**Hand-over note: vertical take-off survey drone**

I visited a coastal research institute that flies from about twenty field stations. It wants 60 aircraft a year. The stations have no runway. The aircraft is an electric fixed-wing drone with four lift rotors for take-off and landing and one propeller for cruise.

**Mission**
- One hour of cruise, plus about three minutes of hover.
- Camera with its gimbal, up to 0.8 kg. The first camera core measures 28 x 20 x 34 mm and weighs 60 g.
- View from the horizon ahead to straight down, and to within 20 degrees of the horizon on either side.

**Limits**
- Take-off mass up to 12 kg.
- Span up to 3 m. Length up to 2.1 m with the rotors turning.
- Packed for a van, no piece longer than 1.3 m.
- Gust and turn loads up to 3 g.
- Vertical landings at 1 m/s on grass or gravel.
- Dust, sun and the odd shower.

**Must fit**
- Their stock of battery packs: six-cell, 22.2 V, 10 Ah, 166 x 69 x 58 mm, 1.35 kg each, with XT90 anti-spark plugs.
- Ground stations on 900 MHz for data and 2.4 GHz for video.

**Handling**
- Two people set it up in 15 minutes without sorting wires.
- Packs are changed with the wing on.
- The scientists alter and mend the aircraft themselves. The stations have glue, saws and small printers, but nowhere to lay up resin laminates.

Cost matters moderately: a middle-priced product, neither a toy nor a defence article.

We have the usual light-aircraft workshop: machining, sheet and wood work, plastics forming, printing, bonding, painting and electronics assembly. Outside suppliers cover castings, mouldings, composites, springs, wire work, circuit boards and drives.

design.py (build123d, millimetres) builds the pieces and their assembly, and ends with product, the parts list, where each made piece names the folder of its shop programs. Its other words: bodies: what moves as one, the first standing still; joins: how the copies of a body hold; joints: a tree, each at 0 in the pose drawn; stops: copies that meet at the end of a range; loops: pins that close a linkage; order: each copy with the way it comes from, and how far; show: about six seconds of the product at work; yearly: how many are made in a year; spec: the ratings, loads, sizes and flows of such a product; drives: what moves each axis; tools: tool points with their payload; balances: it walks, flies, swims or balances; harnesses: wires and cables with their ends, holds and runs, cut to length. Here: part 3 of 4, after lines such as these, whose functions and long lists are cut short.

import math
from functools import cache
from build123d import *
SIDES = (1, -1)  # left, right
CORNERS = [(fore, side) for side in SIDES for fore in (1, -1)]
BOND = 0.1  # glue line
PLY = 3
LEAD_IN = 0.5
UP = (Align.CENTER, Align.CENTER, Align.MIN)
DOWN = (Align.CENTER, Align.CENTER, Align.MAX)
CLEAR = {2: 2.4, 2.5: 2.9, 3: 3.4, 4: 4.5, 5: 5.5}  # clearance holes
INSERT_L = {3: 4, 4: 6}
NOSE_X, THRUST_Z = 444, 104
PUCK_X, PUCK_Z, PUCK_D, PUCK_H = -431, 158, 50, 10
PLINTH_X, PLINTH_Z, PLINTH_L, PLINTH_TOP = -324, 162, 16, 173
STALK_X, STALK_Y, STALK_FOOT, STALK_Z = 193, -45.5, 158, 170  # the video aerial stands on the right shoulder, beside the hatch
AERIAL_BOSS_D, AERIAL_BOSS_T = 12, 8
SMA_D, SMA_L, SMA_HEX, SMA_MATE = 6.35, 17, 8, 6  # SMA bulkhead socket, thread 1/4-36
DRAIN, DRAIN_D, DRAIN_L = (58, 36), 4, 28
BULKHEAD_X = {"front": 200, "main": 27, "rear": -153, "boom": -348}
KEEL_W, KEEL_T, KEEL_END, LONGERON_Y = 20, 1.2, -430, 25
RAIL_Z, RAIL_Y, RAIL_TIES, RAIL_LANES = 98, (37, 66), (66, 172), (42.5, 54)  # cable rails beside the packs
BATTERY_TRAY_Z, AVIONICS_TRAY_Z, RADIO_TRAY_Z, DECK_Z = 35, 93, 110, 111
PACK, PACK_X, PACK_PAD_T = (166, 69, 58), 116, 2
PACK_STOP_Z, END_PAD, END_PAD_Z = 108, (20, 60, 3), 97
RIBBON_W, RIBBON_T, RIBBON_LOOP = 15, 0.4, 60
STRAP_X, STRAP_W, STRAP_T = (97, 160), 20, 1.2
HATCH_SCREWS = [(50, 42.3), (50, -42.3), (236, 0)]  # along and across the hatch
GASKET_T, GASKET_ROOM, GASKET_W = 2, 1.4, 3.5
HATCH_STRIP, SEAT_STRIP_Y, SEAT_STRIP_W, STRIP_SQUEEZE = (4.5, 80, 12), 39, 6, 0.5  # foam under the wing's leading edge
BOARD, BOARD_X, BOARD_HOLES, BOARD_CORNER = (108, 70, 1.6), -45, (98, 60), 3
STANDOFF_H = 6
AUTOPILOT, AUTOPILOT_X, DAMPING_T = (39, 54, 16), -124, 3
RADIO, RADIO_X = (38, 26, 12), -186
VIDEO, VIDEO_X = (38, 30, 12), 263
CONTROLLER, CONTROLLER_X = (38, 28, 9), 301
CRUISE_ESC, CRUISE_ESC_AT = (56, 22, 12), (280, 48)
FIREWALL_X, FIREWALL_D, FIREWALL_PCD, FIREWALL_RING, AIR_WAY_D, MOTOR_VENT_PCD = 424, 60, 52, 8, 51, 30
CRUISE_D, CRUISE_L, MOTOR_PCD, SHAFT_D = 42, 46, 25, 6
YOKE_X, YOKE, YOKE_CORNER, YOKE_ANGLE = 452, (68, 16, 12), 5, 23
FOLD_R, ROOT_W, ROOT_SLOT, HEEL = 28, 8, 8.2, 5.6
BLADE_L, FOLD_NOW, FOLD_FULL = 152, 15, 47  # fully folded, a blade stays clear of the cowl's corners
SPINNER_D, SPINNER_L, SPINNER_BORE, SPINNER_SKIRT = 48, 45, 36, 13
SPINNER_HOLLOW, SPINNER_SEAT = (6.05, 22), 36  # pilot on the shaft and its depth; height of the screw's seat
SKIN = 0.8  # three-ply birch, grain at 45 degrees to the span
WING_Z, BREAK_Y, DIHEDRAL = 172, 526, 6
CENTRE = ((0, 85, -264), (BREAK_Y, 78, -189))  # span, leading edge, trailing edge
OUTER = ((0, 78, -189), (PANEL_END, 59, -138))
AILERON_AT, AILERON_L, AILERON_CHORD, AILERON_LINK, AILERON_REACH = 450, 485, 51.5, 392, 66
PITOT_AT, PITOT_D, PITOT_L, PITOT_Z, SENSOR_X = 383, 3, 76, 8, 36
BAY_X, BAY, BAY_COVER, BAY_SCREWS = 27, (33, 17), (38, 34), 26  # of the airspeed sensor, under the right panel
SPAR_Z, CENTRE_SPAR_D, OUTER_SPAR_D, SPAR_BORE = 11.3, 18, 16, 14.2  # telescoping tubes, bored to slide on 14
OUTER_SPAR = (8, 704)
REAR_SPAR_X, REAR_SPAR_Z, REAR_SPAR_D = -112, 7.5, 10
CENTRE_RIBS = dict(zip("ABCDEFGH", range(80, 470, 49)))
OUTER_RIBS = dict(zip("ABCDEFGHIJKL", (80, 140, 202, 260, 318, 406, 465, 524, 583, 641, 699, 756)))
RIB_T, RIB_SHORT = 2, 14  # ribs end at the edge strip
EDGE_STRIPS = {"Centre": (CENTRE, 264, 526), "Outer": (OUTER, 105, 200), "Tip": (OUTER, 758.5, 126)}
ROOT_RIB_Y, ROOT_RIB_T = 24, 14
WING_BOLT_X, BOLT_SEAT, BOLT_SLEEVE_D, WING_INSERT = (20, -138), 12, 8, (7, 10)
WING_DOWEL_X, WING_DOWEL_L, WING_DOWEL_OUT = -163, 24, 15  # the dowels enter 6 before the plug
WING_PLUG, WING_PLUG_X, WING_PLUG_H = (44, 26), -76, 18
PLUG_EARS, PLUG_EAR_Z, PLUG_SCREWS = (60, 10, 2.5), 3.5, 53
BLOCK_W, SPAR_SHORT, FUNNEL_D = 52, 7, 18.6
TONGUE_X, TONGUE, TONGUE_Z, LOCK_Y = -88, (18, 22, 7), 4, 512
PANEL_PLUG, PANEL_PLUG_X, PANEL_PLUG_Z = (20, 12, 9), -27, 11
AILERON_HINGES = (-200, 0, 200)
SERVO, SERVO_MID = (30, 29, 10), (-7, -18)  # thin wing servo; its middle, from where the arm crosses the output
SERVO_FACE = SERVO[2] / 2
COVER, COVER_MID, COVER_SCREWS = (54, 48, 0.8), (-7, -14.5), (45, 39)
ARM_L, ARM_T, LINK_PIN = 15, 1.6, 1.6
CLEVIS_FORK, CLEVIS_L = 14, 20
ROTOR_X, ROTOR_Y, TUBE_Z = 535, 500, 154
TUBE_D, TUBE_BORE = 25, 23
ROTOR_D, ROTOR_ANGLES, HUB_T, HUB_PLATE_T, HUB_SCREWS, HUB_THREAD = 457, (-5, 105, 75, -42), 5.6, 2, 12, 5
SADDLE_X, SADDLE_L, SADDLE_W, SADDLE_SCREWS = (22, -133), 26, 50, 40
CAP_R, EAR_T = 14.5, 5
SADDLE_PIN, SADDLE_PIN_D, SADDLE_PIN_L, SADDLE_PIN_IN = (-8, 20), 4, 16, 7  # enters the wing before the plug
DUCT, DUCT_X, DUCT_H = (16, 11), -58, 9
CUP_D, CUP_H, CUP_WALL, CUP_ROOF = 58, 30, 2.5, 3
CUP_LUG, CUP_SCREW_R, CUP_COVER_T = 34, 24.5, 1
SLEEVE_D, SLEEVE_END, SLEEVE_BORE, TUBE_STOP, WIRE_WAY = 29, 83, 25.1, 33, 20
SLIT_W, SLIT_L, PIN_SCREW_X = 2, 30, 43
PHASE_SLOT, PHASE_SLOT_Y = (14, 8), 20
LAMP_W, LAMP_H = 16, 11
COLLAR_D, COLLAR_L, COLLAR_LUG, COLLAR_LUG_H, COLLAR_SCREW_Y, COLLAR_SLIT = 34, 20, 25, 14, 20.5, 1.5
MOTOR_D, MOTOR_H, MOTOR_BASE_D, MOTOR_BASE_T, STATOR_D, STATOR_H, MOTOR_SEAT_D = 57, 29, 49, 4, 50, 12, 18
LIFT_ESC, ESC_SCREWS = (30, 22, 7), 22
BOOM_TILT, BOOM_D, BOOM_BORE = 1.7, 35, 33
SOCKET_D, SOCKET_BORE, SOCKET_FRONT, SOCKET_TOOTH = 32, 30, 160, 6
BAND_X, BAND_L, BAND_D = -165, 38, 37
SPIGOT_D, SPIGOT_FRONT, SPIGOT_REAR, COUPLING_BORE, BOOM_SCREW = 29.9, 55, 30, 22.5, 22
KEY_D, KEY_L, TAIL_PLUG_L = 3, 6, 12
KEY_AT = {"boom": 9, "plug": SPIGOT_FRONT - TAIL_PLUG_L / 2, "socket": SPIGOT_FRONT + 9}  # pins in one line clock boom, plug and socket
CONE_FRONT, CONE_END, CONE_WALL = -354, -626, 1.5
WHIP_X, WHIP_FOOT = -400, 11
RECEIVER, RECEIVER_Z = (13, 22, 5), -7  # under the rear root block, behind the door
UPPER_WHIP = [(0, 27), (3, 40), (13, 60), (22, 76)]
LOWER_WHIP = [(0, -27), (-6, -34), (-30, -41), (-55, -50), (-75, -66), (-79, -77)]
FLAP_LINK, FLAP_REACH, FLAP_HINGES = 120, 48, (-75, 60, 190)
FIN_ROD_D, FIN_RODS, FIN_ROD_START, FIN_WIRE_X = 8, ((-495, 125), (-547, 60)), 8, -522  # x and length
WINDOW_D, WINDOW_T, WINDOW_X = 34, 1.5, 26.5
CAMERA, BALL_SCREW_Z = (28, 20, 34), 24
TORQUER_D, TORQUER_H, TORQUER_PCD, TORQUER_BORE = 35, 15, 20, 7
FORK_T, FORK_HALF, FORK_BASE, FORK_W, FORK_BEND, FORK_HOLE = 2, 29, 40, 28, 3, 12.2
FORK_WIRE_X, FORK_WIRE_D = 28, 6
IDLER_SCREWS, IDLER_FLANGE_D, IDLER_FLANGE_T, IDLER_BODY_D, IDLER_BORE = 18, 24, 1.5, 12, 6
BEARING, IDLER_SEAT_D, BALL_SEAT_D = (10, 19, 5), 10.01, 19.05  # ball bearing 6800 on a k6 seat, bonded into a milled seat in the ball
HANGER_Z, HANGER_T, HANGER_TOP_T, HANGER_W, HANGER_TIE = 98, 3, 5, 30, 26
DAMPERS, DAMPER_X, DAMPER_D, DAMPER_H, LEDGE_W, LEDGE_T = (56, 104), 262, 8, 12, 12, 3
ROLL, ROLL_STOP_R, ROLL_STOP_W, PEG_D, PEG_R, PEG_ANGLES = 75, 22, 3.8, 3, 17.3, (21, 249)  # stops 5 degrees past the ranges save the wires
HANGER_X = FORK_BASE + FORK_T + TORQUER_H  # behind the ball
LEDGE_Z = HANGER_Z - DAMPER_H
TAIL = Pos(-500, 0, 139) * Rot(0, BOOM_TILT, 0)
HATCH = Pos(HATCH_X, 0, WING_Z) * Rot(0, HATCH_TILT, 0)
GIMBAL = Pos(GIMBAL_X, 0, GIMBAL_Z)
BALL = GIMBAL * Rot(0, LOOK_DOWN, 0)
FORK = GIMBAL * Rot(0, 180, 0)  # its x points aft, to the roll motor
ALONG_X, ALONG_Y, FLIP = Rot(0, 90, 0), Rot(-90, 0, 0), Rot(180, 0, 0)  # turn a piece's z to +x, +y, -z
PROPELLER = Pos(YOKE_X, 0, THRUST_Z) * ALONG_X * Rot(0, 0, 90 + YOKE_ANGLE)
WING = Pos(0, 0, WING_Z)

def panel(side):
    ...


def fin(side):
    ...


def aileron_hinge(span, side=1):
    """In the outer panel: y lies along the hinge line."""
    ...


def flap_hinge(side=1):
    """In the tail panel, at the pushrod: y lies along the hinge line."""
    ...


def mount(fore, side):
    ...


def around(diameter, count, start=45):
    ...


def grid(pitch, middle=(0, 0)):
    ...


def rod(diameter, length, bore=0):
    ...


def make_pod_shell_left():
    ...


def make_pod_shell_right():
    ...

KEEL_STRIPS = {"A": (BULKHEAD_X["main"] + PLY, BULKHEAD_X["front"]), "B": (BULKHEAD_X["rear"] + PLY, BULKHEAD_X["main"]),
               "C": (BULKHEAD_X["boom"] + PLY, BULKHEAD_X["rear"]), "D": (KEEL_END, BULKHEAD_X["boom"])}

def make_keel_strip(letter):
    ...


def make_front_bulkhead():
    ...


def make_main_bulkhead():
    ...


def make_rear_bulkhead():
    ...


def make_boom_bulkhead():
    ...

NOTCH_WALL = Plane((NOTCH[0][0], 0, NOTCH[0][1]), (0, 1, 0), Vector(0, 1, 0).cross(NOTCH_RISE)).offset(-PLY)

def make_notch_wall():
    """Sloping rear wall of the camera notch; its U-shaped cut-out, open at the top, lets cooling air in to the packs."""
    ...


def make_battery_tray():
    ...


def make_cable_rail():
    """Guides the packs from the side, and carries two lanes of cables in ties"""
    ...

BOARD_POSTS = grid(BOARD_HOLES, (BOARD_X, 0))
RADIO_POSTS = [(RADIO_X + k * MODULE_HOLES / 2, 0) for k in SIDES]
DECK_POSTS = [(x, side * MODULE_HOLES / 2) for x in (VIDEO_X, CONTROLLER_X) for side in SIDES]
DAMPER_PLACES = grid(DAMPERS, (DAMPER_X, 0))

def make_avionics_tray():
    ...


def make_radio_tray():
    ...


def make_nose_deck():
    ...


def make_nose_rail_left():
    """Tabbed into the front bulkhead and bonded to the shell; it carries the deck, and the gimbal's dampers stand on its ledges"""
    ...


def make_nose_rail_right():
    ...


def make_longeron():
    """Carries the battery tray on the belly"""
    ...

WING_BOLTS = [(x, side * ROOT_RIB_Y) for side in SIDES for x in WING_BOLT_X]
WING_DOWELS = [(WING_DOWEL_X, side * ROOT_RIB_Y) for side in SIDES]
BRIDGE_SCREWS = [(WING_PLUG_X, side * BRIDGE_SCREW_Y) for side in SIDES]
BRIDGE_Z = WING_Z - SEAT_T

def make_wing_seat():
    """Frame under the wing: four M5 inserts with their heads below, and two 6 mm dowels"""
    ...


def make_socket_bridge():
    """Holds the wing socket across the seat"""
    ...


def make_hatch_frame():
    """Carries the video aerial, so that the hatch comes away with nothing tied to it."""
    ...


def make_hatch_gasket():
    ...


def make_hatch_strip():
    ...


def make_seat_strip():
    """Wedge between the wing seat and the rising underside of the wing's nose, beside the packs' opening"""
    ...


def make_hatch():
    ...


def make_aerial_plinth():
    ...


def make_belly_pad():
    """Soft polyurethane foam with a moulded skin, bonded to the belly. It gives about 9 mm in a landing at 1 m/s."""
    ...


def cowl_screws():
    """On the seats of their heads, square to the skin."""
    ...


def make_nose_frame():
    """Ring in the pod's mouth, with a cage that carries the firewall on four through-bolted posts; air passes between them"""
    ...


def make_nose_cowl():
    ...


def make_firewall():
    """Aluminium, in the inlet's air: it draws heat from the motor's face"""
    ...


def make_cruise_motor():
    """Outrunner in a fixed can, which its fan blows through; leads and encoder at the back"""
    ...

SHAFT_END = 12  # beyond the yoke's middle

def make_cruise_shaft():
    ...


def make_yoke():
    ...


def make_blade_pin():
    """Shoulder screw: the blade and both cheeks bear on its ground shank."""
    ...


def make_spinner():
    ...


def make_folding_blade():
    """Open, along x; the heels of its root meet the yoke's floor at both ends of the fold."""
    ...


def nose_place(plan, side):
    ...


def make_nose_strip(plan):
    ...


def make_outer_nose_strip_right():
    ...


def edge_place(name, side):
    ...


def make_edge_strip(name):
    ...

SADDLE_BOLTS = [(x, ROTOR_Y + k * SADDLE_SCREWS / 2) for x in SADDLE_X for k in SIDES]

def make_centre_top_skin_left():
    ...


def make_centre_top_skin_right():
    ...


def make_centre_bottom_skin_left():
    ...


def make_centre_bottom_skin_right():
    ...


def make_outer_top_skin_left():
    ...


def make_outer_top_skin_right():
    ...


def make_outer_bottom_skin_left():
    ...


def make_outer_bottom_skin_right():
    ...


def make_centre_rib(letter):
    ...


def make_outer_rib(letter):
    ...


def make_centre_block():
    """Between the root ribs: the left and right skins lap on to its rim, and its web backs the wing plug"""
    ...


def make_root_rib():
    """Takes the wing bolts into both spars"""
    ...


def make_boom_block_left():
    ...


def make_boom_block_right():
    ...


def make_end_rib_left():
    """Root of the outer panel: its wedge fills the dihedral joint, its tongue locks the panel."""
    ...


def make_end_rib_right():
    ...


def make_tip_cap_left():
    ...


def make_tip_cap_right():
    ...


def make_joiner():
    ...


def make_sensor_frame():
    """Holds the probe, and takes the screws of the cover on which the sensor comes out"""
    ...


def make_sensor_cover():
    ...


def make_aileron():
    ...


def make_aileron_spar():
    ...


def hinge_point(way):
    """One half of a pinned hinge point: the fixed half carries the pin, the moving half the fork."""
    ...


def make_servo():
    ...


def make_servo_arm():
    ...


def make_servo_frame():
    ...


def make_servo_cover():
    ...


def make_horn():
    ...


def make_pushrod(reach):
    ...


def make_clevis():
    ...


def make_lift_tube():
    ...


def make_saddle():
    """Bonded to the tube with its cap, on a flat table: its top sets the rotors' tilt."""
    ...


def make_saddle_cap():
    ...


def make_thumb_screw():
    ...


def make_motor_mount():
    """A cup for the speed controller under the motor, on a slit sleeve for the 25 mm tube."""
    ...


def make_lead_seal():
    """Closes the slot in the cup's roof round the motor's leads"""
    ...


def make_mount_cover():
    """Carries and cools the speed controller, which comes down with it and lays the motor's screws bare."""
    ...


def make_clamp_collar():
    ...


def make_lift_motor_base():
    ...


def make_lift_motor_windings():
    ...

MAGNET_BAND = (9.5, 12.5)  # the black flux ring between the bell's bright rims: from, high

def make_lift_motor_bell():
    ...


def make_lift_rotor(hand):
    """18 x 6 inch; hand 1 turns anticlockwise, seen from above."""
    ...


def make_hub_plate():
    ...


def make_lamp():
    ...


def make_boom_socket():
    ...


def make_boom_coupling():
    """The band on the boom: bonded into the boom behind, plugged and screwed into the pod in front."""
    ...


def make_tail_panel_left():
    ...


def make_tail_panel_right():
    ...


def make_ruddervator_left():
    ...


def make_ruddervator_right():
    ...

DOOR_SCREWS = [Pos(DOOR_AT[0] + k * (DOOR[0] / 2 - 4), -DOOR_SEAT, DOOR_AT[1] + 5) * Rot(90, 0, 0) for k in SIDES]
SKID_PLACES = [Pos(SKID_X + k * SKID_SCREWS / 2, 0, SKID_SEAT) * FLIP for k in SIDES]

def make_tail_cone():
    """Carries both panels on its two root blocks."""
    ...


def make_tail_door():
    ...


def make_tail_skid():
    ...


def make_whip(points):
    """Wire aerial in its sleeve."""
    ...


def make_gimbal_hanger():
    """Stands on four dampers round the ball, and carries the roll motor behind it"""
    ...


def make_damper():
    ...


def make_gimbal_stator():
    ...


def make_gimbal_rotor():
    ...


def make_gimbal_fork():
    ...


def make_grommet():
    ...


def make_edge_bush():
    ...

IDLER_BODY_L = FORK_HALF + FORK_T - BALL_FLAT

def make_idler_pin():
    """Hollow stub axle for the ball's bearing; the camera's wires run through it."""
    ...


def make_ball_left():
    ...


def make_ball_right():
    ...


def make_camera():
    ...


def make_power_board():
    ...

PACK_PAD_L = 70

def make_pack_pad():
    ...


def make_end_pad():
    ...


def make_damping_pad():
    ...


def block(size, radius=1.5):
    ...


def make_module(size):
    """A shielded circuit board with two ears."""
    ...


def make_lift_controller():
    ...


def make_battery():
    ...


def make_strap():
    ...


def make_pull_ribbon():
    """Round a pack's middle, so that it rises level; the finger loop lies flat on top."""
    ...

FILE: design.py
def make_socket(size, depth, nose, flange=0):
    """Blind-mate socket, mouth on z = 0, body below."""
    with BuildPart() as socket:
        Box(*size, depth, align=DOWN)
        if flange:
            Box(size[0] + 6, size[1] + 6, flange, align=DOWN)
        Box(nose[0] + 0.3, nose[1] + 0.3, 2 * nose[2] + 0.6, mode=Mode.SUBTRACT)
    return socket.part


def make_plug(size, depth, nose):
    """Blind-mate plug, body above z = 0, nose below."""
    with BuildPart() as plug:
        add(block((*size, depth), 2))
        Box(*nose, align=DOWN)
        chamfer(plug.edges().group_by(Axis.Z)[0], 0.8)
    return plug.part


def make_wing_plug():
    with BuildPart() as plug:
        add(make_plug(WING_PLUG, WING_PLUG_H, WING_NOSE))
        with Locations((0, 0, PLUG_EAR_Z)):
            add(block(PLUG_EARS))
        with GridLocations(PLUG_SCREWS, 1, 2, 1):
            Hole(CLEAR[3] / 2)
    return plug.part


def make_tail_connector(socket):
    """The nose has a flat; a pin in the body's side holds each half in line with the boom's key."""
    play, pin = 0.1 * socket, KEY_AT["socket" if socket else "plug"] - SPIGOT_FRONT
    with BuildPart() as half:
        Cylinder((SOCKET_BORE if socket else COUPLING_BORE) / 2 - 0.05, TAIL_PLUG_L, align=UP if socket else DOWN)
        with BuildSketch():
            Circle(8 + play)
            with Locations((-6.5 - play, 0)):
                Rectangle(4, 16, align=(Align.MAX, Align.CENTER), mode=Mode.SUBTRACT)
        extrude(amount=6, mode=Mode.SUBTRACT if socket else Mode.ADD)
        with Locations(Pos(KEY_L + BOND - (SOCKET_D if socket else SPIGOT_D) / 2, 0, pin) * ALONG_X):
            Cylinder(KEY_D / 2 + 0.025, KEY_L, align=DOWN, mode=Mode.SUBTRACT)
    return half.part


def make_airspeed_sensor():
    with BuildPart() as sensor:
        add(block((24, 16, 12)))
        with Locations(Pos(12, 0, PITOT_Z) * ALONG_X):
            Hole(PITOT_D / 2 + 0.03, 6)
    return sensor.part


def make_satellite_puck():
    with BuildPart() as puck:
        Cylinder(PUCK_D / 2, PUCK_H, align=UP)
        fillet(puck.edges().group_by(Axis.Z)[-1], 5)
        chamfer(puck.edges().group_by(Axis.Z)[0], 3)
        with Locations((12, 0, PUCK_H)):
            Cylinder(4, 1.6)  # safety switch
    return puck.part


SMA_BODY_L, SMA_WASHER_T, SMA_NUT_H = 10, 0.5, 2


def make_aerial_socket():
    with BuildPart() as socket:
        Cylinder(SMA_D / 2, SMA_L, align=UP)
        with BuildSketch():
            RegularPolygon(SMA_HEX / 2, 6, major_radius=False)
        extrude(amount=-3)
        Cylinder(2, SMA_BODY_L, align=DOWN)
    return socket.part


def make_aerial(height, arm=0):
    """Rod aerial; with an arm, it is folded over at its knuckle."""
    with BuildPart() as aerial:
        Cylinder(5.5, height, align=UP)
        fillet(aerial.edges().group_by(Axis.Z)[-1], 4)
        if arm:
            with Locations(Pos(0, 0, height - 6) * Rot(93, 0, 0)):
                Cylinder(4.8, arm, align=UP)
            fillet(aerial.edges().sort_by(Axis.Y)[0], 3)
        Hole(SMA_D / 2, 6)
    return aerial.part


def make_screw(d, length, head_d, head_h, form="cap"):
    with BuildPart() as screw:
        if form == "countersunk":
            Cone(d / 2, head_d / 2, head_h, align=DOWN)
        elif head_h:
            Cylinder(head_d / 2, head_h, align=UP)
            fillet(screw.edges().group_by(Axis.Z)[-1], head_h * (0.1 if form == "cap" else 0.75))
        Cylinder(d / 2, length, align=DOWN)
        with BuildSketch(screw.faces().sort_by(Axis.Z)[-1]):
            RegularPolygon(d * 0.36, 6)
        extrude(amount=-d * 0.35, mode=Mode.SUBTRACT)
    return screw.part


def make_nut(height, stud=0, d=3):
    """Hexagon nut, or with a stud, a standoff."""
    with BuildPart() as nut:
        with BuildSketch():
            RegularPolygon({2: 4, 3: 5.5, SMA_D: SMA_HEX}[d] / 2, 6, major_radius=False)
        extrude(amount=height)
        with Locations((0, 0, height)):
            Hole(d / 2, 5)
        if stud:
            Cylinder(d / 2, stud, align=DOWN)
    return nut.part


def make_pin(d, length):
    with BuildPart() as pin:
        Cylinder(d / 2, length, align=UP)
        chamfer(pin.edges().filter_by(GeomType.CIRCLE), d / 10)
    return pin.part


def make_insert(d):
    with BuildPart() as insert:
        Cylinder((d + 1) / 2, INSERT_L[d], align=DOWN)
        Hole(d / 2)
    return insert.part


def make_wing_insert():
    with BuildPart() as insert:
        Cylinder(WING_INSERT[0] / 2, WING_INSERT[1], align=DOWN)
        with Locations((0, 0, -WING_INSERT[1])):
            Cylinder(5, 1, align=DOWN)
        Hole(2.5)
    return insert.part


# ---------------------------------------------------------------- Places of the copies

def about(places, inner):
    return [place * part for place in places for part in inner]


def outward(side):
    return Rot(-side * 90, 0, 0)


def rib_place(span, side):
    return Pos(0, side * (span + RIB_T / 2) + RIB_T / 2, 0) * Plane.XZ.location


HALF_TURN = {1: Location(), -1: Rot(0, 0, 180)}
TURNED_OVER = {1: Location(), -1: FLIP}
MOUNTS = [mount(*corner) for corner in CORNERS]
MOTORS = about(MOUNTS, [Pos(0, 0, CUP_H / 2)])
BELLS = [Pos(motor.position) * Rot(0, 0, angle) for motor, angle in zip(MOTORS, ROTOR_ANGLES)]
HUBS = about(BELLS, [Pos(0, 0, MOTOR_H)])
COLLARS = [Pos(fore * (ROTOR_X - SLEEVE_END + COLLAR_L / 2), side * ROTOR_Y, TUBE_Z) * HALF_TURN[side] for fore, side in CORNERS]
SADDLES = [Pos(x, side * ROTOR_Y, TUBE_Z) * HALF_TURN[k] for side in SIDES for x, k in zip(SADDLE_X, SIDES)]
COVERS = about(MOUNTS, [Pos(0, 0, -CUP_H / 2)])
DUCTS = [WING * Pos(DUCT_X, side * ROTOR_Y, SKIN + BOND) * FLIP for side in SIDES]
PANEL_PLUGS = [WING * Pos(PANEL_PLUG_X, side * BREAK_Y, PANEL_PLUG_Z) * outward(side) for side in SIDES]
AILERONS = [panel(side) * aileron_hinge(AILERON_AT, side) for side in SIDES]
LINKS = [(panel(side) * aileron_hinge(AILERON_LINK, side), AILERON_REACH, side) for side in SIDES] + \
        [(fin(side) * flap_hinge(side), FLAP_REACH, side) for side in SIDES]
SERVOS = [(hinge * Pos(reach, 0, 0), side) for hinge, reach, side in LINKS]
CLEVISES = [hinge * Pos(x, 0, -ARM_L) * HALF_TURN[turn] for hinge, reach, _ in LINKS for x, turn in ((0, 1), (reach, -1))]
HINGES = about(AILERONS, [Pos(0, y, 0) for y in AILERON_HINGES]) + \
         [hinge * Pos(0, side * y, 0) for hinge, _, side in LINKS[2:] for y in FLAP_HINGES]
SENSOR, SENSOR_BAY = (panel(-1) * Pos(x, -PITOT_AT, 0) for x in (SENSOR_X - 6, BAY_X))
FIREWALL = Pos(FIREWALL_X, 0, THRUST_Z) * ALONG_X
FOLDS = about([PROPELLER], around(2 * FOLD_R, 2, 0))
COUPLING = TAIL * Pos(BAND_X, 0, 0) * ALONG_X
KEYS = [TAIL * Pos(BAND_X + KEY_AT[name], 0, d / 2 - BOND - KEY_L) for name, d in (("boom", SOCKET_D), ("plug", SPIGOT_D), ("socket", SOCKET_D))]
RECEIVER_FACE = TAIL * Pos(FIN_RODS[1][0], 0, RECEIVER_Z)
ROLL_MOTOR = GIMBAL * Pos(-HANGER_X, 0, 0) * ALONG_X
PITCH_STATOR, PITCH_ROTOR = about([GIMBAL, BALL], [Pos(0, FORK_HALF, 0) * outward(-1)])
IDLER = GIMBAL * Pos(0, -FORK_HALF - FORK_T, 0) * ALONG_Y
PACKS = [Pos(PACK_X, 0, BATTERY_TRAY_Z + PLY + PACK[2] * (k + 0.5) + PACK_PAD_T * (k + 1)) for k in (0, 1)]
POSTS = [Pos(x, y, z + PLY) for posts, z in ((BOARD_POSTS, AVIONICS_TRAY_Z), (RADIO_POSTS, RADIO_TRAY_Z), (DECK_POSTS, DECK_Z)) for x, y in posts]
BOARD_Z, RADIO_Z, MODULE_Z = (z + PLY + STANDOFF_H for z in (AVIONICS_TRAY_Z, RADIO_TRAY_Z, DECK_Z))
AERIALS = [Pos(PLINTH_X, 0, PLINTH_TOP), Pos(STALK_X, STALK_Y, STALK_Z)]
MATED = Pos(0, 0, SMA_L - AERIAL_BOSS_T - SMA_MATE)  # an aerial seats on its socket's face, clear of the nut
WING_NOSE, DUCT_NOSE, PANEL_NOSE = (38, 20, 8), (14, 8, 6), (16, 6, 5)  # mating parts of the blind-mate plugs

if __name__ == "__main__":
    button = {length: make_screw(3, length, 5.7, 1.65, "button") for length in (5, 6, 8, 12, 16)}
    cap = {length: make_screw(3, length, 5.5, 3) for length in (12, 25)}
    pan = {length: make_screw(2, length, 4, 1.6, "pan") for length in (3, 4, 6)}
    tapping = {length: make_screw(2.2, length, 4.2, 1.8, "pan") for length in (6.5, 9.5)}
    insert = {d: make_insert(d) for d in INSERT_L}

    def copies(piece, places):
        return [place * piece for place in places]

    def centre_ribs(letter):
        return copies(make_centre_rib(letter), [WING * rib_place(CENTRE_RIBS[letter], side) for side in SIDES])

    def outer_ribs(letter):
        return copies(make_outer_rib(letter), [panel(side) * rib_place(OUTER_RIBS[letter], side) for side in SIDES])

    assembly = Compound(children=[
        Location() * make_pod_shell_left(),  # Pod shell left-1
        Location() * make_pod_shell_right(),  # Pod shell right-1
        Plane.YZ.offset(BULKHEAD_X["front"]).location * make_front_bulkhead(),  # Front bulkhead-1
        Plane.YZ.offset(BULKHEAD_X["main"]).location * make_main_bulkhead(),  # Main bulkhead-1
        Plane.YZ.offset(BULKHEAD_X["rear"]).location * make_rear_bulkhead(),  # Rear bulkhead-1
        Plane.YZ.offset(BULKHEAD_X["boom"]).location * make_boom_bulkhead(),  # Boom bulkhead-1
        NOTCH_WALL.location * make_notch_wall(),  # Notch wall-1
        Pos(0, 0, BATTERY_TRAY_Z) * make_battery_tray(),  # Battery tray-1
        *copies(make_cable_rail(), [Pos(0, 0, RAIL_Z + PLY * (side < 0)) * TURNED_OVER[side] for side in SIDES]),  # Cable rail
        Pos(0, 0, AVIONICS_TRAY_Z) * make_avionics_tray(),  # Avionics tray-1
        Pos(0, 0, RADIO_TRAY_Z) * make_radio_tray(),  # Radio tray-1
        Pos(0, 0, DECK_Z) * make_nose_deck(),  # Nose deck-1
        Location() * make_nose_rail_left(),  # Nose rail left-1
        Location() * make_nose_rail_right(),  # Nose rail right-1
        Location() * make_keel_strip("A"),  # Keel strip A-1
        Location() * make_keel_strip("B"),  # Keel strip B-1
        Location() * make_keel_strip("C"),  # Keel strip C-1
        Location() * make_keel_strip("D"),  # Keel strip D-1
        *copies(make_longeron(), [Pos(0, side * LONGERON_Y, 0) for side in SIDES]),  # Longeron
        Location() * make_wing_seat(),  # Wing seat-1
        Pos(WING_PLUG_X, 0, BRIDGE_Z) * make_socket_bridge(),  # Socket bridge-1
        Location() * make_hatch_frame(),  # Hatch frame-1
        HATCH * Pos(0, 0, -GASKET_ROOM) * make_hatch_gasket(),  # Hatch gasket-1
        Location() * make_hatch(),  # Hatch-1
        HATCH * Pos(-HATCH_STRIP[0] / 2, 0, 0) * make_hatch_strip(),  # Hatch strip-1
        *copies(make_seat_strip(), [WING * Pos(0, side * SEAT_STRIP_Y, 0) for side in SIDES]),  # Seat strip
        Location() * make_aerial_plinth(),  # Aerial plinth-1
        Location() * make_belly_pad(),  # Belly pad-1
        Pos(*DRAIN, LEAD_IN) * rod(DRAIN_D, DRAIN_L, 2.5),  # Drain tube-1
        Location() * make_nose_frame(),  # Nose frame-1
        Location() * make_nose_cowl(),  # Nose cowl-1
        *copies(make_pin(6, WING_DOWEL_L), [WING * Pos(x, y, WING_DOWEL_OUT - WING_DOWEL_L) for x, y in WING_DOWELS]),  # Wing dowel
        *copies(make_wing_insert(), [Pos(x, y, WING_Z) for x, y in WING_BOLTS]),  # Wing insert
        *copies(insert[3], [Pos(x, y, BRIDGE_Z) for x, y in BRIDGE_SCREWS]),  # Insert
        *copies(insert[3], [HATCH * Pos(x, y, -GASKET_ROOM) for x, y in HATCH_SCREWS]),  # Insert
        *copies(insert[3], about(cowl_screws(), [Pos(0, 0, -1.6)])),  # Insert
        *copies(insert[3], [WING * Pos(TONGUE_X, side * LOCK_Y, TONGUE_Z + TONGUE[2]) for side in SIDES]),  # Insert
        *copies(insert[3], [WING * Pos(WING_PLUG_X + k * PLUG_SCREWS / 2, 0, PLUG_EAR_Z + PLUG_EARS[2]) * FLIP for k in SIDES]),  # Insert
        *copies(button[6], cowl_screws()),  # Cowl screw
        *copies(button[8], [HATCH * Pos(x, y, 2.5) for x, y in HATCH_SCREWS]),  # Hatch screw

        FIREWALL * make_firewall(),  # Firewall-1
        FIREWALL * make_cruise_motor(),  # Cruise motor-1
        PROPELLER * make_cruise_shaft(),  # Cruise shaft-1
        *copies(button[8], about([FIREWALL * Pos(0, 0, PLY)], around(MOTOR_PCD, 4))),  # Firewall screw
        *copies(button[16], about([FIREWALL * Pos(0, 0, PLY)], around(FIREWALL_PCD, 4, 0))),  # Firewall bolt
        *copies(make_nut(4), about(about([FIREWALL * Pos(0, 0, -FIREWALL_RING)], around(FIREWALL_PCD, 4, 0)), [Rot(180, 0, 30)])),  # Firewall nut
        PROPELLER * make_yoke(),  # Yoke-1
        PROPELLER * ALONG_Y * Pos(0, 0, SHAFT_D / 2 + 4.5) * make_screw(4, 5, 4, 0),  # Set screw-1

        *copies(make_folding_blade(), about(FOLDS, [Rot(0, FOLD_NOW, 0)])),  # Folding blade
        *copies(make_blade_pin(), about(FOLDS, [ALONG_Y * Pos(0, 0, YOKE[1] / 2)])),  # Blade pin
        *copies(make_nut(2.2, d=2), about(FOLDS, [outward(-1) * Pos(0, 0, YOKE[1] / 2)])),  # Blade nut
        PROPELLER * Pos(0, 0, YOKE[2] / 2 - SPINNER_SKIRT) * make_spinner(),  # Spinner-1
        PROPELLER * Pos(0, 0, YOKE[2] / 2 - SPINNER_SKIRT + SPINNER_SEAT) * cap[25],  # Spinner screw-1

        WING * make_centre_top_skin_left(),  # Centre top skin left-1
        WING * make_centre_top_skin_right(),  # Centre top skin right-1
        WING * make_centre_bottom_skin_left(),  # Centre bottom skin left-1
        WING * make_centre_bottom_skin_right(),  # Centre bottom skin right-1
        WING * Pos(0, SPAR_SHORT - BREAK_Y, SPAR_Z) * ALONG_Y * rod(CENTRE_SPAR_D, 2 * (BREAK_Y - SPAR_SHORT), SPAR_BORE),  # Centre spar-1
        WING * Pos(REAR_SPAR_X, SPAR_SHORT - BREAK_Y, REAR_SPAR_Z) * ALONG_Y * rod(REAR_SPAR_D, 2 * (BREAK_Y - SPAR_SHORT), REAR_SPAR_D - 2),  # Rear spar-1
        *copies(make_root_rib(), [WING * Pos(0, side * ROOT_RIB_Y, 0) for side in SIDES]),  # Root rib
        WING * make_centre_block(),  # Centre block-1
        *centre_ribs("A"),  # Centre rib A
        *centre_ribs("B"),  # Centre rib B
        *centre_ribs("C"),  # Centre rib C
        *centre_ribs("D"),  # Centre rib D
        *centre_ribs("E"),  # Centre rib E
        *centre_ribs("F"),  # Centre rib F
        *centre_ribs("G"),  # Centre rib G
        *centre_ribs("H"),  # Centre rib H
        *copies(make_nose_strip(CENTRE), [WING * nose_place(CENTRE, side) for side in SIDES]),  # Centre nose strip
        *copies(make_edge_strip("Centre"), [WING * edge_place("Centre", side) for side in SIDES]),  # Centre edge strip
        WING * make_boom_block_left(),  # Boom block left-1
        WING * make_boom_block_right(),  # Boom block right-1
        *copies(insert[4], [WING * Pos(x, side * y, SKIN + BOND) * FLIP for side in SIDES for x, y in SADDLE_BOLTS]),  # Saddle insert
        *copies(rod(BOLT_SLEEVE_D, BOLT_SEAT, 5.3), [WING * Pos(x, y, 0) for x, y in WING_BOLTS]),  # Wing sleeve
        *copies(rod(10, 1, 5.3), [WING * Pos(x, y, BOLT_SEAT) for x, y in WING_BOLTS]),  # Wing washer
        *copies(make_screw(5, 20, 8.5, 5), [WING * Pos(x, y, BOLT_SEAT + 1) for x, y in WING_BOLTS]),  # Wing bolt
        *copies(button[8], [WING * Pos(TONGUE_X, side * LOCK_Y, 14.5) for side in SIDES]),  # Panel screw

        panel(1) * make_outer_top_skin_left(),  # Outer top skin left-1
        panel(-1) * make_outer_top_skin_right(),  # Outer top skin right-1
        panel(1) * make_outer_bottom_skin_left(),  # Outer bottom skin left-1
        panel(-1) * make_outer_bottom_skin_right(),  # Outer bottom skin right-1
        *copies(rod(OUTER_SPAR_D, OUTER_SPAR[1] - OUTER_SPAR[0], SPAR_BORE),
                [panel(side) * Pos(0, side * OUTER_SPAR[0], SPAR_Z) * outward(side) for side in SIDES]),  # Outer spar
        *copies(make_joiner(), [WING * HALF_TURN[side] * Pos(0, BREAK_Y - SPAR_Z * math.tan(math.radians(DIHEDRAL / 2)), SPAR_Z) for side in SIDES]),  # Joiner
        panel(1) * make_end_rib_left(),  # End rib left-1
        panel(-1) * make_end_rib_right(),  # End rib right-1
        *outer_ribs("A"),  # Outer rib A
        *outer_ribs("B"),  # Outer rib B
        *outer_ribs("C"),  # Outer rib C
        *outer_ribs("D"),  # Outer rib D
        *outer_ribs("E"),  # Outer rib E
        *outer_ribs("F"),  # Outer rib F
        *outer_ribs("G"),  # Outer rib G
        *outer_ribs("H"),  # Outer rib H
        *outer_ribs("I"),  # Outer rib I
        *outer_ribs("J"),  # Outer rib J
        *outer_ribs("K"),  # Outer rib K
        *outer_ribs("L"),  # Outer rib L
        panel(1) * nose_place(OUTER, 1) * make_nose_strip(OUTER),  # Outer nose strip left-1
        panel(-1) * nose_place(OUTER, -1) * make_outer_nose_strip_right(),  # Outer nose strip right-1
        *copies(make_edge_strip("Outer"), [panel(side) * edge_place("Outer", side) for side in SIDES]),  # Outer edge strip
        *copies(make_edge_strip("Tip"), [panel(side) * edge_place("Tip", side) for side in SIDES]),  # Tip edge strip
        panel(1) * make_tip_cap_left(),  # Tip cap left-1
        panel(-1) * make_tip_cap_right(),  # Tip cap right-1
        *copies(make_aileron_spar(), AILERONS),  # Aileron spar
        *copies(make_aileron(), AILERONS),  # Aileron
        SENSOR * make_airspeed_sensor(),  # Airspeed sensor-1
        SENSOR_BAY * make_sensor_frame(),  # Sensor frame-1
        SENSOR_BAY * FLIP * make_sensor_cover(),  # Sensor cover-1
        *copies(tapping[6.5], [SENSOR_BAY * FLIP * Pos(0, k * BAY_SCREWS / 2, COVER[2]) for k in SIDES]),  # Sensor screw
        panel(-1) * Pos(SENSOR_X, -PITOT_AT, PITOT_Z) * ALONG_X * rod(PITOT_D, PITOT_L, 1.2),  # Pitot tube-1

        *copies(make_servo_frame(), [place * Pos((1 - side) * SERVO_MID[0], 0, 0) * HALF_TURN[side] for place, side in SERVOS[:2]]),  # Servo frame
        *copies(make_servo(), [place * TURNED_OVER[side] for place, side in SERVOS]),  # Servo
        *copies(make_servo_arm(), [place * HALF_TURN[side] for place, side in SERVOS]),  # Servo arm
        *copies(make_servo_cover(), [place * Pos(0, 0, -SERVO_FACE - COVER[2] * (side > 0)) * TURNED_OVER[side] for place, side in SERVOS]),  # Servo cover
        *copies(tapping[6.5], [place * Pos(x, side * y, -SERVO_FACE - COVER[2]) * FLIP for place, side in SERVOS for x, y in grid(COVER_SCREWS, COVER_MID)]),  # Cover screw
        *copies(make_horn(), [hinge for hinge, _, _ in LINKS]),  # Horn
        *copies(make_clevis(), CLEVISES),  # Clevis
        *copies(make_nut(1.6, d=2), about(CLEVISES, [Pos(CLEVIS_L, 0, 0) * ALONG_X])),  # Clevis nut
        *copies(make_pushrod(AILERON_REACH), [place * Pos(-CLEVIS_FORK, 0, -ARM_L) * ALONG_X for place, _ in SERVOS[:2]]),  # Aileron rod
        *copies(make_pushrod(FLAP_REACH), [place * Pos(-CLEVIS_FORK, 0, -ARM_L) * ALONG_X for place, _ in SERVOS[2:]]),  # Ruddervator rod
        *copies(hinge_point(1), HINGES),  # Hinge pin half
        *copies(hinge_point(-1), HINGES),  # Hinge fork half

        *copies(make_lift_tube(), [Pos(0, side * ROTOR_Y, TUBE_Z) for side in SIDES]),  # Lift tube
        *copies(make_saddle(), SADDLES),  # Saddle
        *copies(make_saddle_cap(), about(SADDLES, [FLIP])),  # Saddle cap
        *copies(make_pin(SADDLE_PIN_D, SADDLE_PIN_L), about(SADDLES, [Pos(*SADDLE_PIN, WING_Z - TUBE_Z - SADDLE_PIN_IN)])),  # Saddle pin
        *copies(make_thumb_screw(), [Pos(x, side * y, TUBE_Z - EAR_T) * FLIP for side in SIDES for x, y in SADDLE_BOLTS]),  # Thumb screw
        *copies(make_motor_mount(), MOUNTS),  # Motor mount
        *copies(make_clamp_collar(), COLLARS),  # Clamp collar
        *copies(cap[12], about(COLLARS, [Pos(k * COLLAR_L / 4, COLLAR_SCREW_Y, COLLAR_LUG_H / 2) for k in SIDES])),  # Collar screw
        *copies(pan[3], about(MOUNTS, [Pos(-PIN_SCREW_X, 0, SLEEVE_D / 2)])),  # Pin screw
        *copies(make_mount_cover(), about(COVERS, [FLIP])),  # Mount cover
        *copies(make_screw(2.5, 6, 4.7, 1.4, "button"),
                about(about(MOUNTS, [FLIP * Pos(0, 0, CUP_H / 2 + CUP_COVER_T)]), around(2 * CUP_SCREW_R, 4))),  # Mount screw
        *copies(make_lift_controller(), COVERS),  # Lift controller
        *copies(make_screw(2.5, 4, 4.7, 1.4, "button"), about(COVERS, [FLIP * Pos(k * ESC_SCREWS / 2, 0, CUP_COVER_T) for k in SIDES])),  # Controller screw
        *copies(make_lead_seal(), about(MOTORS, [Pos(0, PHASE_SLOT_Y, -CUP_ROOF)])),  # Lead seal
        *copies(make_lamp(), about(MOUNTS[:3], [Pos(CUP_D / 2 - 5, 0, (LAMP_H - CUP_H) / 2)])),  # Red lamp
        MOUNTS[3] * Pos(CUP_D / 2 - 5, 0, (LAMP_H - CUP_H) / 2) * make_lamp(),  # Green lamp-1
        *copies(make_lift_motor_base(), MOTORS),  # Lift motor base
        *copies(make_lift_motor_windings(), MOTORS),  # Lift motor windings
        *copies(make_lift_motor_bell(), BELLS),  # Lift motor bell
        *copies(rod(MOTOR_D, MAGNET_BAND[1], MOTOR_D - 3), about(BELLS, [Pos(0, 0, MAGNET_BAND[0])])),  # Lift motor flux ring
        *copies(make_screw(3, 6, 6.7, 1.85, "countersunk"), about(about(MOTORS, [FLIP * Pos(0, 0, CUP_ROOF - 0.05)]), around(MOTOR_PCD, 4))),  # Motor screw
        *copies(make_lift_rotor(-1), HUBS[::3]),  # Rotor clockwise
        *copies(make_lift_rotor(1), HUBS[1:3]),  # Rotor anticlockwise
        *copies(make_hub_plate(), about(HUBS, [Pos(0, 0, HUB_T)])),  # Hub plate
        *copies(button[12], about(HUBS, [Pos(k * HUB_SCREWS / 2, 0, HUB_T + HUB_PLATE_T) for k in SIDES])),  # Hub screw

        TAIL * make_boom_socket(),  # Boom socket-1
        COUPLING * make_boom_coupling(),  # Boom coupling-1
        *copies(make_pin(KEY_D, KEY_L), KEYS),  # Key pin
        *copies(button[5], [TAIL * Pos(BAND_X + BOOM_SCREW, side * SOCKET_D / 2, 0) * outward(side) for side in SIDES]),  # Boom screw
        TAIL * Pos(CONE_FRONT, 0, 0) * ALONG_X * rod(BOOM_D, BAND_X - BAND_L - CONE_FRONT, BOOM_BORE),  # Tail boom-1
        TAIL * make_tail_cone(),  # Tail cone-1
        TAIL * make_tail_door(),  # Tail door-1
        *copies(tapping[6.5], about([TAIL], DOOR_SCREWS)),  # Door screw
        TAIL * make_tail_skid(),  # Tail skid-1
        *copies(tapping[9.5], about([TAIL], SKID_PLACES)),  # Skid screw
        fin(1) * make_tail_panel_left(),  # Tail panel left-1
        fin(-1) * make_tail_panel_right(),  # Tail panel right-1
        fin(1) * make_ruddervator_left(),  # Ruddervator left-1
        fin(-1) * make_ruddervator_right(),  # Ruddervator right-1
        *copies(rod(FIN_ROD_D, FIN_RODS[0][1], FIN_ROD_D - 2), [fin(side) * Pos(FIN_RODS[0][0], side * FIN_ROD_START, 0) * outward(side) for side in SIDES]),  # Tail spar
        *copies(rod(FIN_ROD_D, FIN_RODS[1][1], FIN_ROD_D - 2), [fin(side) * Pos(FIN_RODS[1][0], side * FIN_ROD_START, 0) * outward(side) for side in SIDES]),  # Tail rod
        RECEIVER_FACE * FLIP * block(RECEIVER),  # Receiver-1
        TAIL * Pos(WHIP_X, 0, 0) * make_whip(UPPER_WHIP),  # Upper whip-1
        TAIL * Pos(WHIP_X, 0, 0) * make_whip(LOWER_WHIP),  # Lower whip-1

        Location() * make_gimbal_hanger(),  # Gimbal hanger-1
        *copies(make_damper(), [Pos(x, y, LEDGE_Z) for x, y in DAMPER_PLACES]),  # Damper
        *copies(button[8], [Pos(x, y, HANGER_Z + HANGER_TOP_T) for x, y in DAMPER_PLACES]),  # Hanger screw
        *copies(button[6], [Pos(x, y, LEDGE_Z - LEDGE_T) * FLIP for x, y in DAMPER_PLACES]),  # Ledge screw
        *copies(make_gimbal_stator(), [ROLL_MOTOR, PITCH_STATOR]),  # Gimbal stator
        *copies(make_gimbal_rotor(), [ROLL_MOTOR, PITCH_ROTOR]),  # Gimbal rotor
        *copies(pan[6], about([ROLL_MOTOR * FLIP * Pos(0, 0, HANGER_T), ROLL_MOTOR * Pos(0, 0, TORQUER_H + FORK_T),
                               PITCH_STATOR * FLIP * Pos(0, 0, FORK_T), PITCH_ROTOR * Pos(0, 0, TORQUER_H + 2)], around(TORQUER_PCD, 4))),  # Gimbal screw
        FORK * make_gimbal_fork(),  # Gimbal fork-1
        *copies(make_screw(2, 3, 3.8, 2), [FORK * Pos(FORK_BASE + FORK_T, side * ROLL_STOP_R, 0) * ALONG_X for side in SIDES]),  # Stop screw
        *copies(make_grommet(), [FORK * Pos(FORK_WIRE_X, side * (FORK_HALF + FORK_T / 2), 0) * ALONG_Y for side in SIDES]),  # Grommet
        GIMBAL * Pos(0, FORK_HALF + FORK_T, 0) * ALONG_Y * make_edge_bush(),  # Edge bush-1
        IDLER * make_idler_pin(),  # Idler pin-1
        *copies(pan[4], [IDLER * FLIP * Pos(0, k * IDLER_SCREWS / 2, IDLER_FLANGE_T) for k in SIDES]),  # Idler screw
        IDLER * Pos(0, 0, IDLER_BODY_L) * rod(13, BEARING[2], BEARING[0]),  # Bearing inner-1
        IDLER * Pos(0, 0, IDLER_BODY_L) * rod(BEARING[1], BEARING[2], 13.1),  # Bearing outer-1
        BALL * make_ball_left(),  # Ball left-1
        BALL * make_ball_right(),  # Ball right-1
        *copies(tapping[9.5], [BALL * Pos(0, -3, k * BALL_SCREW_Z) * outward(-1) for k in SIDES]),  # Ball screw
        BALL * make_camera(),  # Camera-1
        BALL * Pos(WINDOW_X, 0, 0) * ALONG_X * rod(WINDOW_D, WINDOW_T),  # Window-1

        *copies(make_battery(), PACKS),  # Battery
        *copies(make_pull_ribbon(), PACKS),  # Pull ribbon
        *copies(make_pack_pad(), about(PACKS, [Pos(k * (RIBBON_W + PACK_PAD_L + 4) / 2, 0, -PACK[2] / 2 - PACK_PAD_T) for k in SIDES])),  # Pack pad
        Pos(BULKHEAD_X["main"] + PLY, 0, END_PAD_Z) * ALONG_X * make_end_pad(),  # End pad-1
        *copies(make_strap(), [Pos(x, 0, BATTERY_TRAY_Z + PLY / 2 + PACK_PAD_T + PACK[2]) for x in STRAP_X]),  # Strap
        *copies(make_nut(STANDOFF_H, 6), POSTS),  # Standoff
        *copies(make_nut(2.4), about(POSTS, [FLIP * Pos(0, 0, PLY)])),  # Standoff nut
        *copies(button[6], about(POSTS, [Pos(0, 0, STANDOFF_H + BOARD[2])])),  # Board screw
        *copies(button[6], [Pos(x, y, BRIDGE_Z + 2.5) for x, y in BRIDGE_SCREWS]),  # Bridge screw
        Pos(BOARD_X, 0, BOARD_Z) * make_power_board(),  # Power board-1
        Pos(AUTOPILOT_X, 0, AVIONICS_TRAY_Z + PLY) * make_damping_pad(),  # Damping pad-1
        Pos(AUTOPILOT_X, 0, AVIONICS_TRAY_Z + PLY + DAMPING_T) * block(AUTOPILOT, 3),  # Autopilot-1
        Pos(RADIO_X, 0, RADIO_Z) * make_module(RADIO),  # Data radio-1
        Pos(VIDEO_X, 0, MODULE_Z) * Rot(0, 0, 90) * make_module(VIDEO),  # Video transmitter-1
        Pos(CONTROLLER_X, 0, MODULE_Z) * Rot(0, 0, 90) * make_module(CONTROLLER),  # Gimbal controller-1
        Pos(*CRUISE_ESC_AT, DECK_Z + PLY) * block(CRUISE_ESC),  # Cruise controller-1
        Pos(PUCK_X, 0, PUCK_Z) * make_satellite_puck(),  # Satellite puck-1
        *copies(make_aerial_socket(), about(AERIALS, [Pos(0, 0, -AERIAL_BOSS_T)])),  # Aerial socket
        *copies(rod(10, SMA_WASHER_T, 6.5), AERIALS),  # Aerial washer
        *copies(make_nut(SMA_NUT_H, d=SMA_D), about(AERIALS, [Pos(0, 0, SMA_WASHER_T)])),  # Aerial nut
        AERIALS[0] * MATED * make_aerial(87),  # Rod aerial-1
        AERIALS[1] * MATED * make_aerial(31, 100),  # Knuckle aerial-1
        WING * Pos(WING_PLUG_X, 0, -0.2) * make_socket(WING_PLUG, 18, WING_NOSE, 2.3),  # Wing socket-1
        WING * Pos(WING_PLUG_X, 0, 0) * make_wing_plug(),  # Wing plug-1
        *copies(button[8], [WING * Pos(WING_PLUG_X + k * PLUG_SCREWS / 2, 0, PLUG_EAR_Z) * FLIP for k in SIDES]),  # Plug screw
        *copies(make_socket((DUCT[0] + 6, DUCT[1] + 4), 14, DUCT_NOSE), DUCTS),  # Lift socket
        *copies(make_plug(DUCT, DUCT_H, DUCT_NOSE), DUCTS),  # Lift plug
        *copies(make_socket(PANEL_PLUG[::2], PANEL_PLUG[1], PANEL_NOSE), PANEL_PLUGS),  # Panel socket
        *copies(make_plug(PANEL_PLUG[::2], PANEL_PLUG[1], PANEL_NOSE), PANEL_PLUGS),  # Panel plug
        COUPLING * Pos(0, 0, SPIGOT_FRONT) * make_tail_connector(True),  # Tail socket-1
        COUPLING * Pos(0, 0, SPIGOT_FRONT) * make_tail_connector(False),  # Tail plug-1
    ])


# ---------------------------------------------------------------- The product: pieces, joins, joints, order

def at(place, x=0, y=0, z=0):
    return list((place * Pos(x, y, z)).position)


def way(place, x=0, y=0, z=0):
    return list((place * Pos(x, y, z)).position - place.position)


def some(name, first, last=None):
    """Copies first to last of a piece; with one number, the first so many."""
    return [f"{name}-{k}" for k in (range(first, last + 1) if last else range(1, first + 1))]


def batch(name, number, size):
    """The copies of a piece that belong to the unit of that number."""
    return some(name, size * (number - 1) + 1, size * number)


def one(*names):
    return [f"{name}-1" for name in names]


def thread(d, start, end, male=False):
    return {"male": male, "d": d, "pitch": {2: 0.4, 2.5: 0.45, 3: 0.5, 4: 0.7, 5: 0.8, SMA_D: 0.7}[d], "from": start, "to": end}


def tapped(d, places, start, end):
    return [thread(d, at(place, z=start), at(place, z=end)) for place in places]


def unit(name, material, finish, grams, **more):
    return {"bought": name, "material": material, "finish": finish, "grams": grams, **more}


def carbon_tube(d, bore, length, work="", finish="black plastic"):
    """work: what the tube's maker does to it besides cutting it to length."""
    grams = round(math.pi / 4 * (d * d - bore * bore) * length * 0.00155, 1)
    return unit(f"roll-wrapped carbon tube {d} x {bore}, {length} long{work}", "carbon fibre epoxy", finish, grams)


GREY, BLACK = "#b4b6b4 paint", "#17181b paint"
HANDS = ("left", "right")
MADE = {
    ("PC", GREY): ["Pod shell left", "Pod shell right", "Servo cover", "Sensor cover"],
    ("plywood", "plywood"): ["Main bulkhead", "Rear bulkhead", "Boom bulkhead", "Battery tray", "Avionics tray", "Radio tray", "Cable rail"]
                            + [f"Centre rib {k}" for k in CENTRE_RIBS] + [f"Outer rib {k}" for k in OUTER_RIBS],
    ("plywood", GREY): ["Notch wall"] + [f"{name} skin {hand}" for hand in HANDS for name in ("Centre top", "Centre bottom", "Outer top", "Outer bottom")],
    ("plywood", BLACK): ["Nose deck", "Front bulkhead"],
    ("spruce", "spruce"): [f"{name} edge strip" for name in EDGE_STRIPS],
    ("spruce", GREY): ["Aileron", "Aileron spar", "Centre nose strip", "Outer nose strip left", "Outer nose strip right"],
    ("PA12", GREY): ["Hatch", "Hatch frame", "Aerial plinth", "Nose cowl", "Tail cone", "Tail door", "Tip cap left"]
                    + [f"{name} {hand}" for hand in HANDS for name in ("End rib", "Tail panel", "Ruddervator")],
    ("PA12", "#e6dc96 paint"): ["Tip cap right"],
    ("PA12", "#9a978e paint"): ["Tail skid"],
    ("PA12", "#2f6f8c plastic"): ["Horn"],
    ("PA12", "black plastic"): ["Longeron", "Wing seat", "Socket bridge", "Nose frame", "Root rib", "Centre block", "Servo frame", "Sensor frame"]
                               + [f"{name} {hand}" for hand in HANDS for name in ("Boom block", "Nose rail", "Ball")] + [f"Keel strip {k}" for k in KEEL_STRIPS],
    ("foam", "black rubber"): ["Hatch gasket", "Hatch strip", "Seat strip", "Damping pad", "Pack pad", "End pad", "Lead seal"],
    ("foam", "#9a978e plastic"): ["Belly pad"],
    ("aluminium 6061-T6", "black anodised"): ["Saddle", "Saddle cap", "Motor mount", "Clamp collar", "Idler pin", "Gimbal hanger"],
    ("aluminium 6061-T6", "grey anodised"): ["Boom coupling"],
    ("aluminium 6061-T6", "aluminium"): ["Yoke", "Spinner", "Joiner"],
    ("aluminium 5052-H32", "black anodised"): ["Mount cover", "Hub plate", "Gimbal fork", "Firewall"],
    ("stainless steel 303", "stainless steel"): ["Thumb screw"],
    ("FR4", "green plastic"): ["Power board"],
}
STANDARD = {
    "ISO2338 6x24": ["Wing dowel"], "ISO2338 4x16": ["Saddle pin"], "ISO2338 3x6": ["Key pin"], "INSERT M4x6": ["Saddle insert"], "INSERT M3x4": ["Insert"],
    "ISO7045 M2x3": ["Pin screw"], "ISO7380 M3x5": ["Boom screw"], "ISO7380 M3x6": ["Cowl screw", "Board screw", "Bridge screw", "Ledge screw"],
    "ISO7380 M3x8": ["Hatch screw", "Firewall screw", "Panel screw", "Plug screw", "Hanger screw"], "ISO7380 M3x12": ["Hub screw"],
    "ISO7380 M3x16": ["Firewall bolt"], "ISO7380 M2.5x4": ["Controller screw"], "ISO7380 M2.5x6": ["Mount screw"], "ISO4762 M2x3": ["Stop screw"],
    "ISO4762 M3x12": ["Collar screw"], "ISO4762 M3x25": ["Spinner screw"], "ISO4762 M5x20": ["Wing bolt"], "ISO7089 M5": ["Wing washer"],
    "ISO10642 M3x6": ["Motor screw"], "ISO4026 M4x5": ["Set screw"],
    "ISO7045 M2x4": ["Idler screw"], "ISO7045 M2x6": ["Gimbal screw"], "ISO10511 M3": ["Firewall nut"], "ISO4032 M3": ["Standoff nut"],
    "ISO4032 M2": ["Clevis nut"], "TAPPING 2.2x6.5": ["Cover screw", "Sensor screw", "Door screw"], "TAPPING 2.2x9.5": ["Skid screw", "Ball screw"],
    f"ROD M2x{AILERON_REACH - 2 * CLEVIS_FORK}": ["Aileron rod"], f"ROD M2x{FLAP_REACH - 2 * CLEVIS_FORK}": ["Ruddervator rod"],
    "BEARING 6800": ["Bearing inner", "Bearing outer"],
}
LIFT_MOTOR = "multirotor outrunner motor 57 x 29, stator 50 x 12, 360 KV, 22.2 V 27 A, 38 A for a minute"
CRUISE_MOTOR = "brushless outrunner motor in a vented can 42 x 46 with fan and shaft encoder, 420 KV, 22.2 V 800 W, shaft 6"
WING_SERVO = "digital wing servo 30 x 10 x 29, metal gears 250:1, ball-raced, sealed, with socket, 6 V, 0.6 N m"
TORQUER = "hollow-shaft brushless gimbal motor 35 x 15 with magnetic absolute encoder, 12 V, 0.08 N m"
HINGE_POINT = "pinned hinge point 2.5 x 28"
ALLOY, CARBON, NYLON, CIRCUIT = "aluminium", "carbon fibre epoxy", "PA6-GF30", "FR4"
pieces = {name: {"folder": name.lower().replace(" ", "_"), "material": material, "finish": finish}
          for (material, finish), names in MADE.items() for name in names}
pieces |= {name: {"bought": standard} for standard, names in STANDARD.items() for name in names}
pieces |= {
    "Lift motor base": unit(LIFT_MOTOR, ALLOY, "black anodised", 27, threads=tapped(3, around(MOTOR_PCD, 4), 0, MOTOR_BASE_T)),
    "Lift motor windings": unit(LIFT_MOTOR, "copper on silicon steel", "copper", 87),
    "Lift motor bell": unit(LIFT_MOTOR, "aluminium and magnets", "aluminium", 60, threads=tapped(3, around(HUB_SCREWS, 2, 0), MOTOR_H, MOTOR_H - HUB_THREAD)),
    "Lift motor flux ring": unit(LIFT_MOTOR, "steel", BLACK, 24),
    "Rotor clockwise": unit("carbon propeller 18 x 6 inch, clockwise", CARBON, "black plastic", 34),
    "Rotor anticlockwise": unit("carbon propeller 18 x 6 inch, anticlockwise", CARBON, "black plastic", 34),
    "Lift controller": unit("brushless speed controller 6S 40 A with 5 V lamp output, potted in an aluminium tray", CIRCUIT, "black plastic", 14,
                            threads=tapped(2.5, around(ESC_SCREWS, 2, 0), 0, 4)),
    "Red lamp": unit("LED position lamp red 5 V 0.3 W", "PC", "#e03a20 plastic", 3),
    "Green lamp": unit("LED position lamp green 5 V 0.3 W", "PC", "#2fc487 plastic", 3),
    "Cruise motor": unit(CRUISE_MOTOR, ALLOY, "black anodised", 195, threads=tapped(3, around(MOTOR_PCD, 4), 0, -6)),
    "Cruise shaft": unit(CRUISE_MOTOR, "steel", "steel", 28, threads=tapped(3, [Location()], SHAFT_END, SHAFT_END - 10)),
    "Cruise controller": unit("brushless speed controller 6S 60 A with brake and propeller parking, on foam tape", CIRCUIT, "blue plastic", 45),
    "Folding blade": unit("carbon folding propeller blade 14 x 8 inch, root 8, pin 3", CARBON, "#232838 plastic", 12),
    "Blade pin": unit("shoulder screw 3 x 16, thread M2", "steel", "steel", 1.3, threads=[thread(2, [0, 0, -YOKE[1]], [0, 0, -YOKE[1] - 4], True)]),
    "Blade nut": unit("self-locking nut M2", "steel", "zinc steel", 0.2, threads=[thread(2, [0, 0, 0], [0, 0, 2.2])]),
    "Wing insert": unit("headed heat-set insert M5 x 10", "brass", "brass", 2, threads=[thread(5, [0, 0, 0], [0, 0, -WING_INSERT[1] - 1])]),
    "Wing sleeve": unit("compression limiter for M5, 8 x 12", ALLOY, "aluminium", 0.9),
    "Drain tube": unit("soft PVC tube 4 x 2.5, 28 long", "PVC", "grey plastic", 0.3),
    "Servo": unit(WING_SERVO, ALLOY, "black anodised", 22),
    "Servo arm": unit(WING_SERVO, ALLOY, "#a8321e paint", 1),
    "Clevis": unit("spring-steel clevis M2, pin 1.6", "stainless spring steel 301", "stainless steel", 1, flexible=True,
                   threads=[thread(2, [CLEVIS_L, 0, 0], [CLEVIS_FORK - 1, 0, 0])]),
    "Hinge pin half": unit(HINGE_POINT, "PA6", "grey plastic", 0.1),
    "Hinge fork half": unit(HINGE_POINT, "PA6", "grey plastic", 0.1),
    "Centre spar": carbon_tube(CENTRE_SPAR_D, SPAR_BORE, 2 * (BREAK_Y - SPAR_SHORT)),
    "Rear spar": carbon_tube(REAR_SPAR_D, REAR_SPAR_D - 2, 2 * (BREAK_Y - SPAR_SHORT)),
    "Outer spar": carbon_tube(OUTER_SPAR_D, SPAR_BORE, OUTER_SPAR[1] - OUTER_SPAR[0]),
    "Lift tube": carbon_tube(TUBE_D, TUBE_BORE, 2 * (ROTOR_X - TUBE_STOP), ", drilled and slotted to order"),
    "Boom socket": carbon_tube(SOCKET_D, SOCKET_BORE, SOCKET_FRONT - BAND_X, ", drilled and slotted to order"),
    "Tail boom": carbon_tube(BOOM_D, BOOM_BORE, BAND_X - BAND_L - CONE_FRONT, ", painted", GREY),
    "Tail spar": carbon_tube(FIN_ROD_D, FIN_ROD_D - 2, FIN_RODS[0][1]),
    "Tail rod": carbon_tube(FIN_ROD_D, FIN_ROD_D - 2, FIN_RODS[1][1]),
    "Gimbal stator": unit(TORQUER, ALLOY, "black anodised", 26, threads=tapped(2, around(TORQUER_PCD, 4), 0, 4.6)),
    "Gimbal rotor": unit(TORQUER, ALLOY, "black anodised", 20, threads=tapped(2, around(TORQUER_PCD, 4), TORQUER_H, TORQUER_H - 4.6)),
    "Damper": unit("bonded rubber buffer 8 x 12, 40 Shore A, M3 female at both ends", "rubber on steel bushes", "black rubber", 1.5,
                   threads=tapped(3, [FLIP, Pos(0, 0, DAMPER_H)], 0, -4)),
    "Grommet": unit("rubber grommet for a 6 mm hole in 2 mm sheet", "rubber EPDM", "black rubber", 0.1),
    "Edge bush": unit("nylon edge bush for a 12 mm hole", "PA6", "black plastic", 0.1),
    "Camera": unit("daylight and thermal camera core with inertial sensor, 5 V 2 W", ALLOY, "black anodised", 60),
    "Window": unit("multispectral optical window 34 x 1.5", "glass", "#10161c plastic", 5.5),
    "Battery": unit("lithium polymer battery pack 6S 22.2 V 10 Ah 15C with protection board, thermistor and lead with XT90-S anti-spark plug",
                    "lithium cells", "#2a3550 plastic", 1350),
    "Strap": unit("hook-and-loop battery strap 20 x 450", "fabric", "black rubber", 8, flexible=True),

    "Pull ribbon": unit("battery pull ribbon 15 wide with finger loop, self-adhesive", "fabric", "#c0281e plastic", 2, flexible=True),
    "Standoff": unit("hexagon standoff M3 x 6, male and female", "brass", "brass", 1.3,
                     threads=[thread(3, [0, 0, STANDOFF_H], [0, 0, STANDOFF_H - 5]), thread(3, [0, 0, 0], [0, 0, -6], True)]),
    "Autopilot": unit("autopilot with two inertial units and barometer, 5 V 2 W", ALLOY, "dark grey paint", 42),
    "Data radio": unit("data radio module 900 MHz, 5 V 2 W", CIRCUIT, "aluminium", 20),
    "Video transmitter": unit("video transmitter 2.4 GHz, 12 V 4 W", CIRCUIT, "aluminium", 26),
    "Gimbal controller": unit("two-axis brushless gimbal controller 12 V 0.8 A", CIRCUIT, "green plastic", 12),
    "Receiver": unit("diversity control receiver 5 V 0.3 W", CIRCUIT, "black plastic", 7),
    "Upper whip": unit("wire aerial with sleeve, 70 long, on coax with U.FL plug", "copper wire in PVC", "dark grey plastic", 1),
    "Lower whip": unit("wire aerial with sleeve, 115 long, on coax with U.FL plug", "copper wire in PVC", "dark grey plastic", 1.5),
    "Satellite puck": unit("satellite receiver with compass, buzzer and safety switch, 5 V 0.5 W", "ASA", GREY, 30),
    "Aerial socket": unit("SMA bulkhead socket, straight, on coax", "brass", "brass", 5, threads=[thread(SMA_D, [0, 0, SMA_L], [0, 0, 2], True)]),
    "Aerial washer": unit("toothed lock washer 1/4 inch for SMA", "stainless steel 304", "stainless steel", 0.2),
    "Aerial nut": unit("SMA panel nut 1/4-36", "brass", "brass", 0.4, threads=[thread(SMA_D, [0, 0, 0], [0, 0, SMA_NUT_H])]),
    "Rod aerial": unit("rod aerial 900 MHz, SMA", "ABS", "black plastic", 10, threads=[thread(SMA_D, [0, 0, 0], [0, 0, 6])]),
    "Knuckle aerial": unit("knuckle aerial 2.4 GHz, SMA", "ABS", "black plastic", 14, threads=[thread(SMA_D, [0, 0, 0], [0, 0, 6])]),
    "Airspeed sensor": unit("digital airspeed sensor 5 V with probe socket", "ABS", "black plastic", 6),
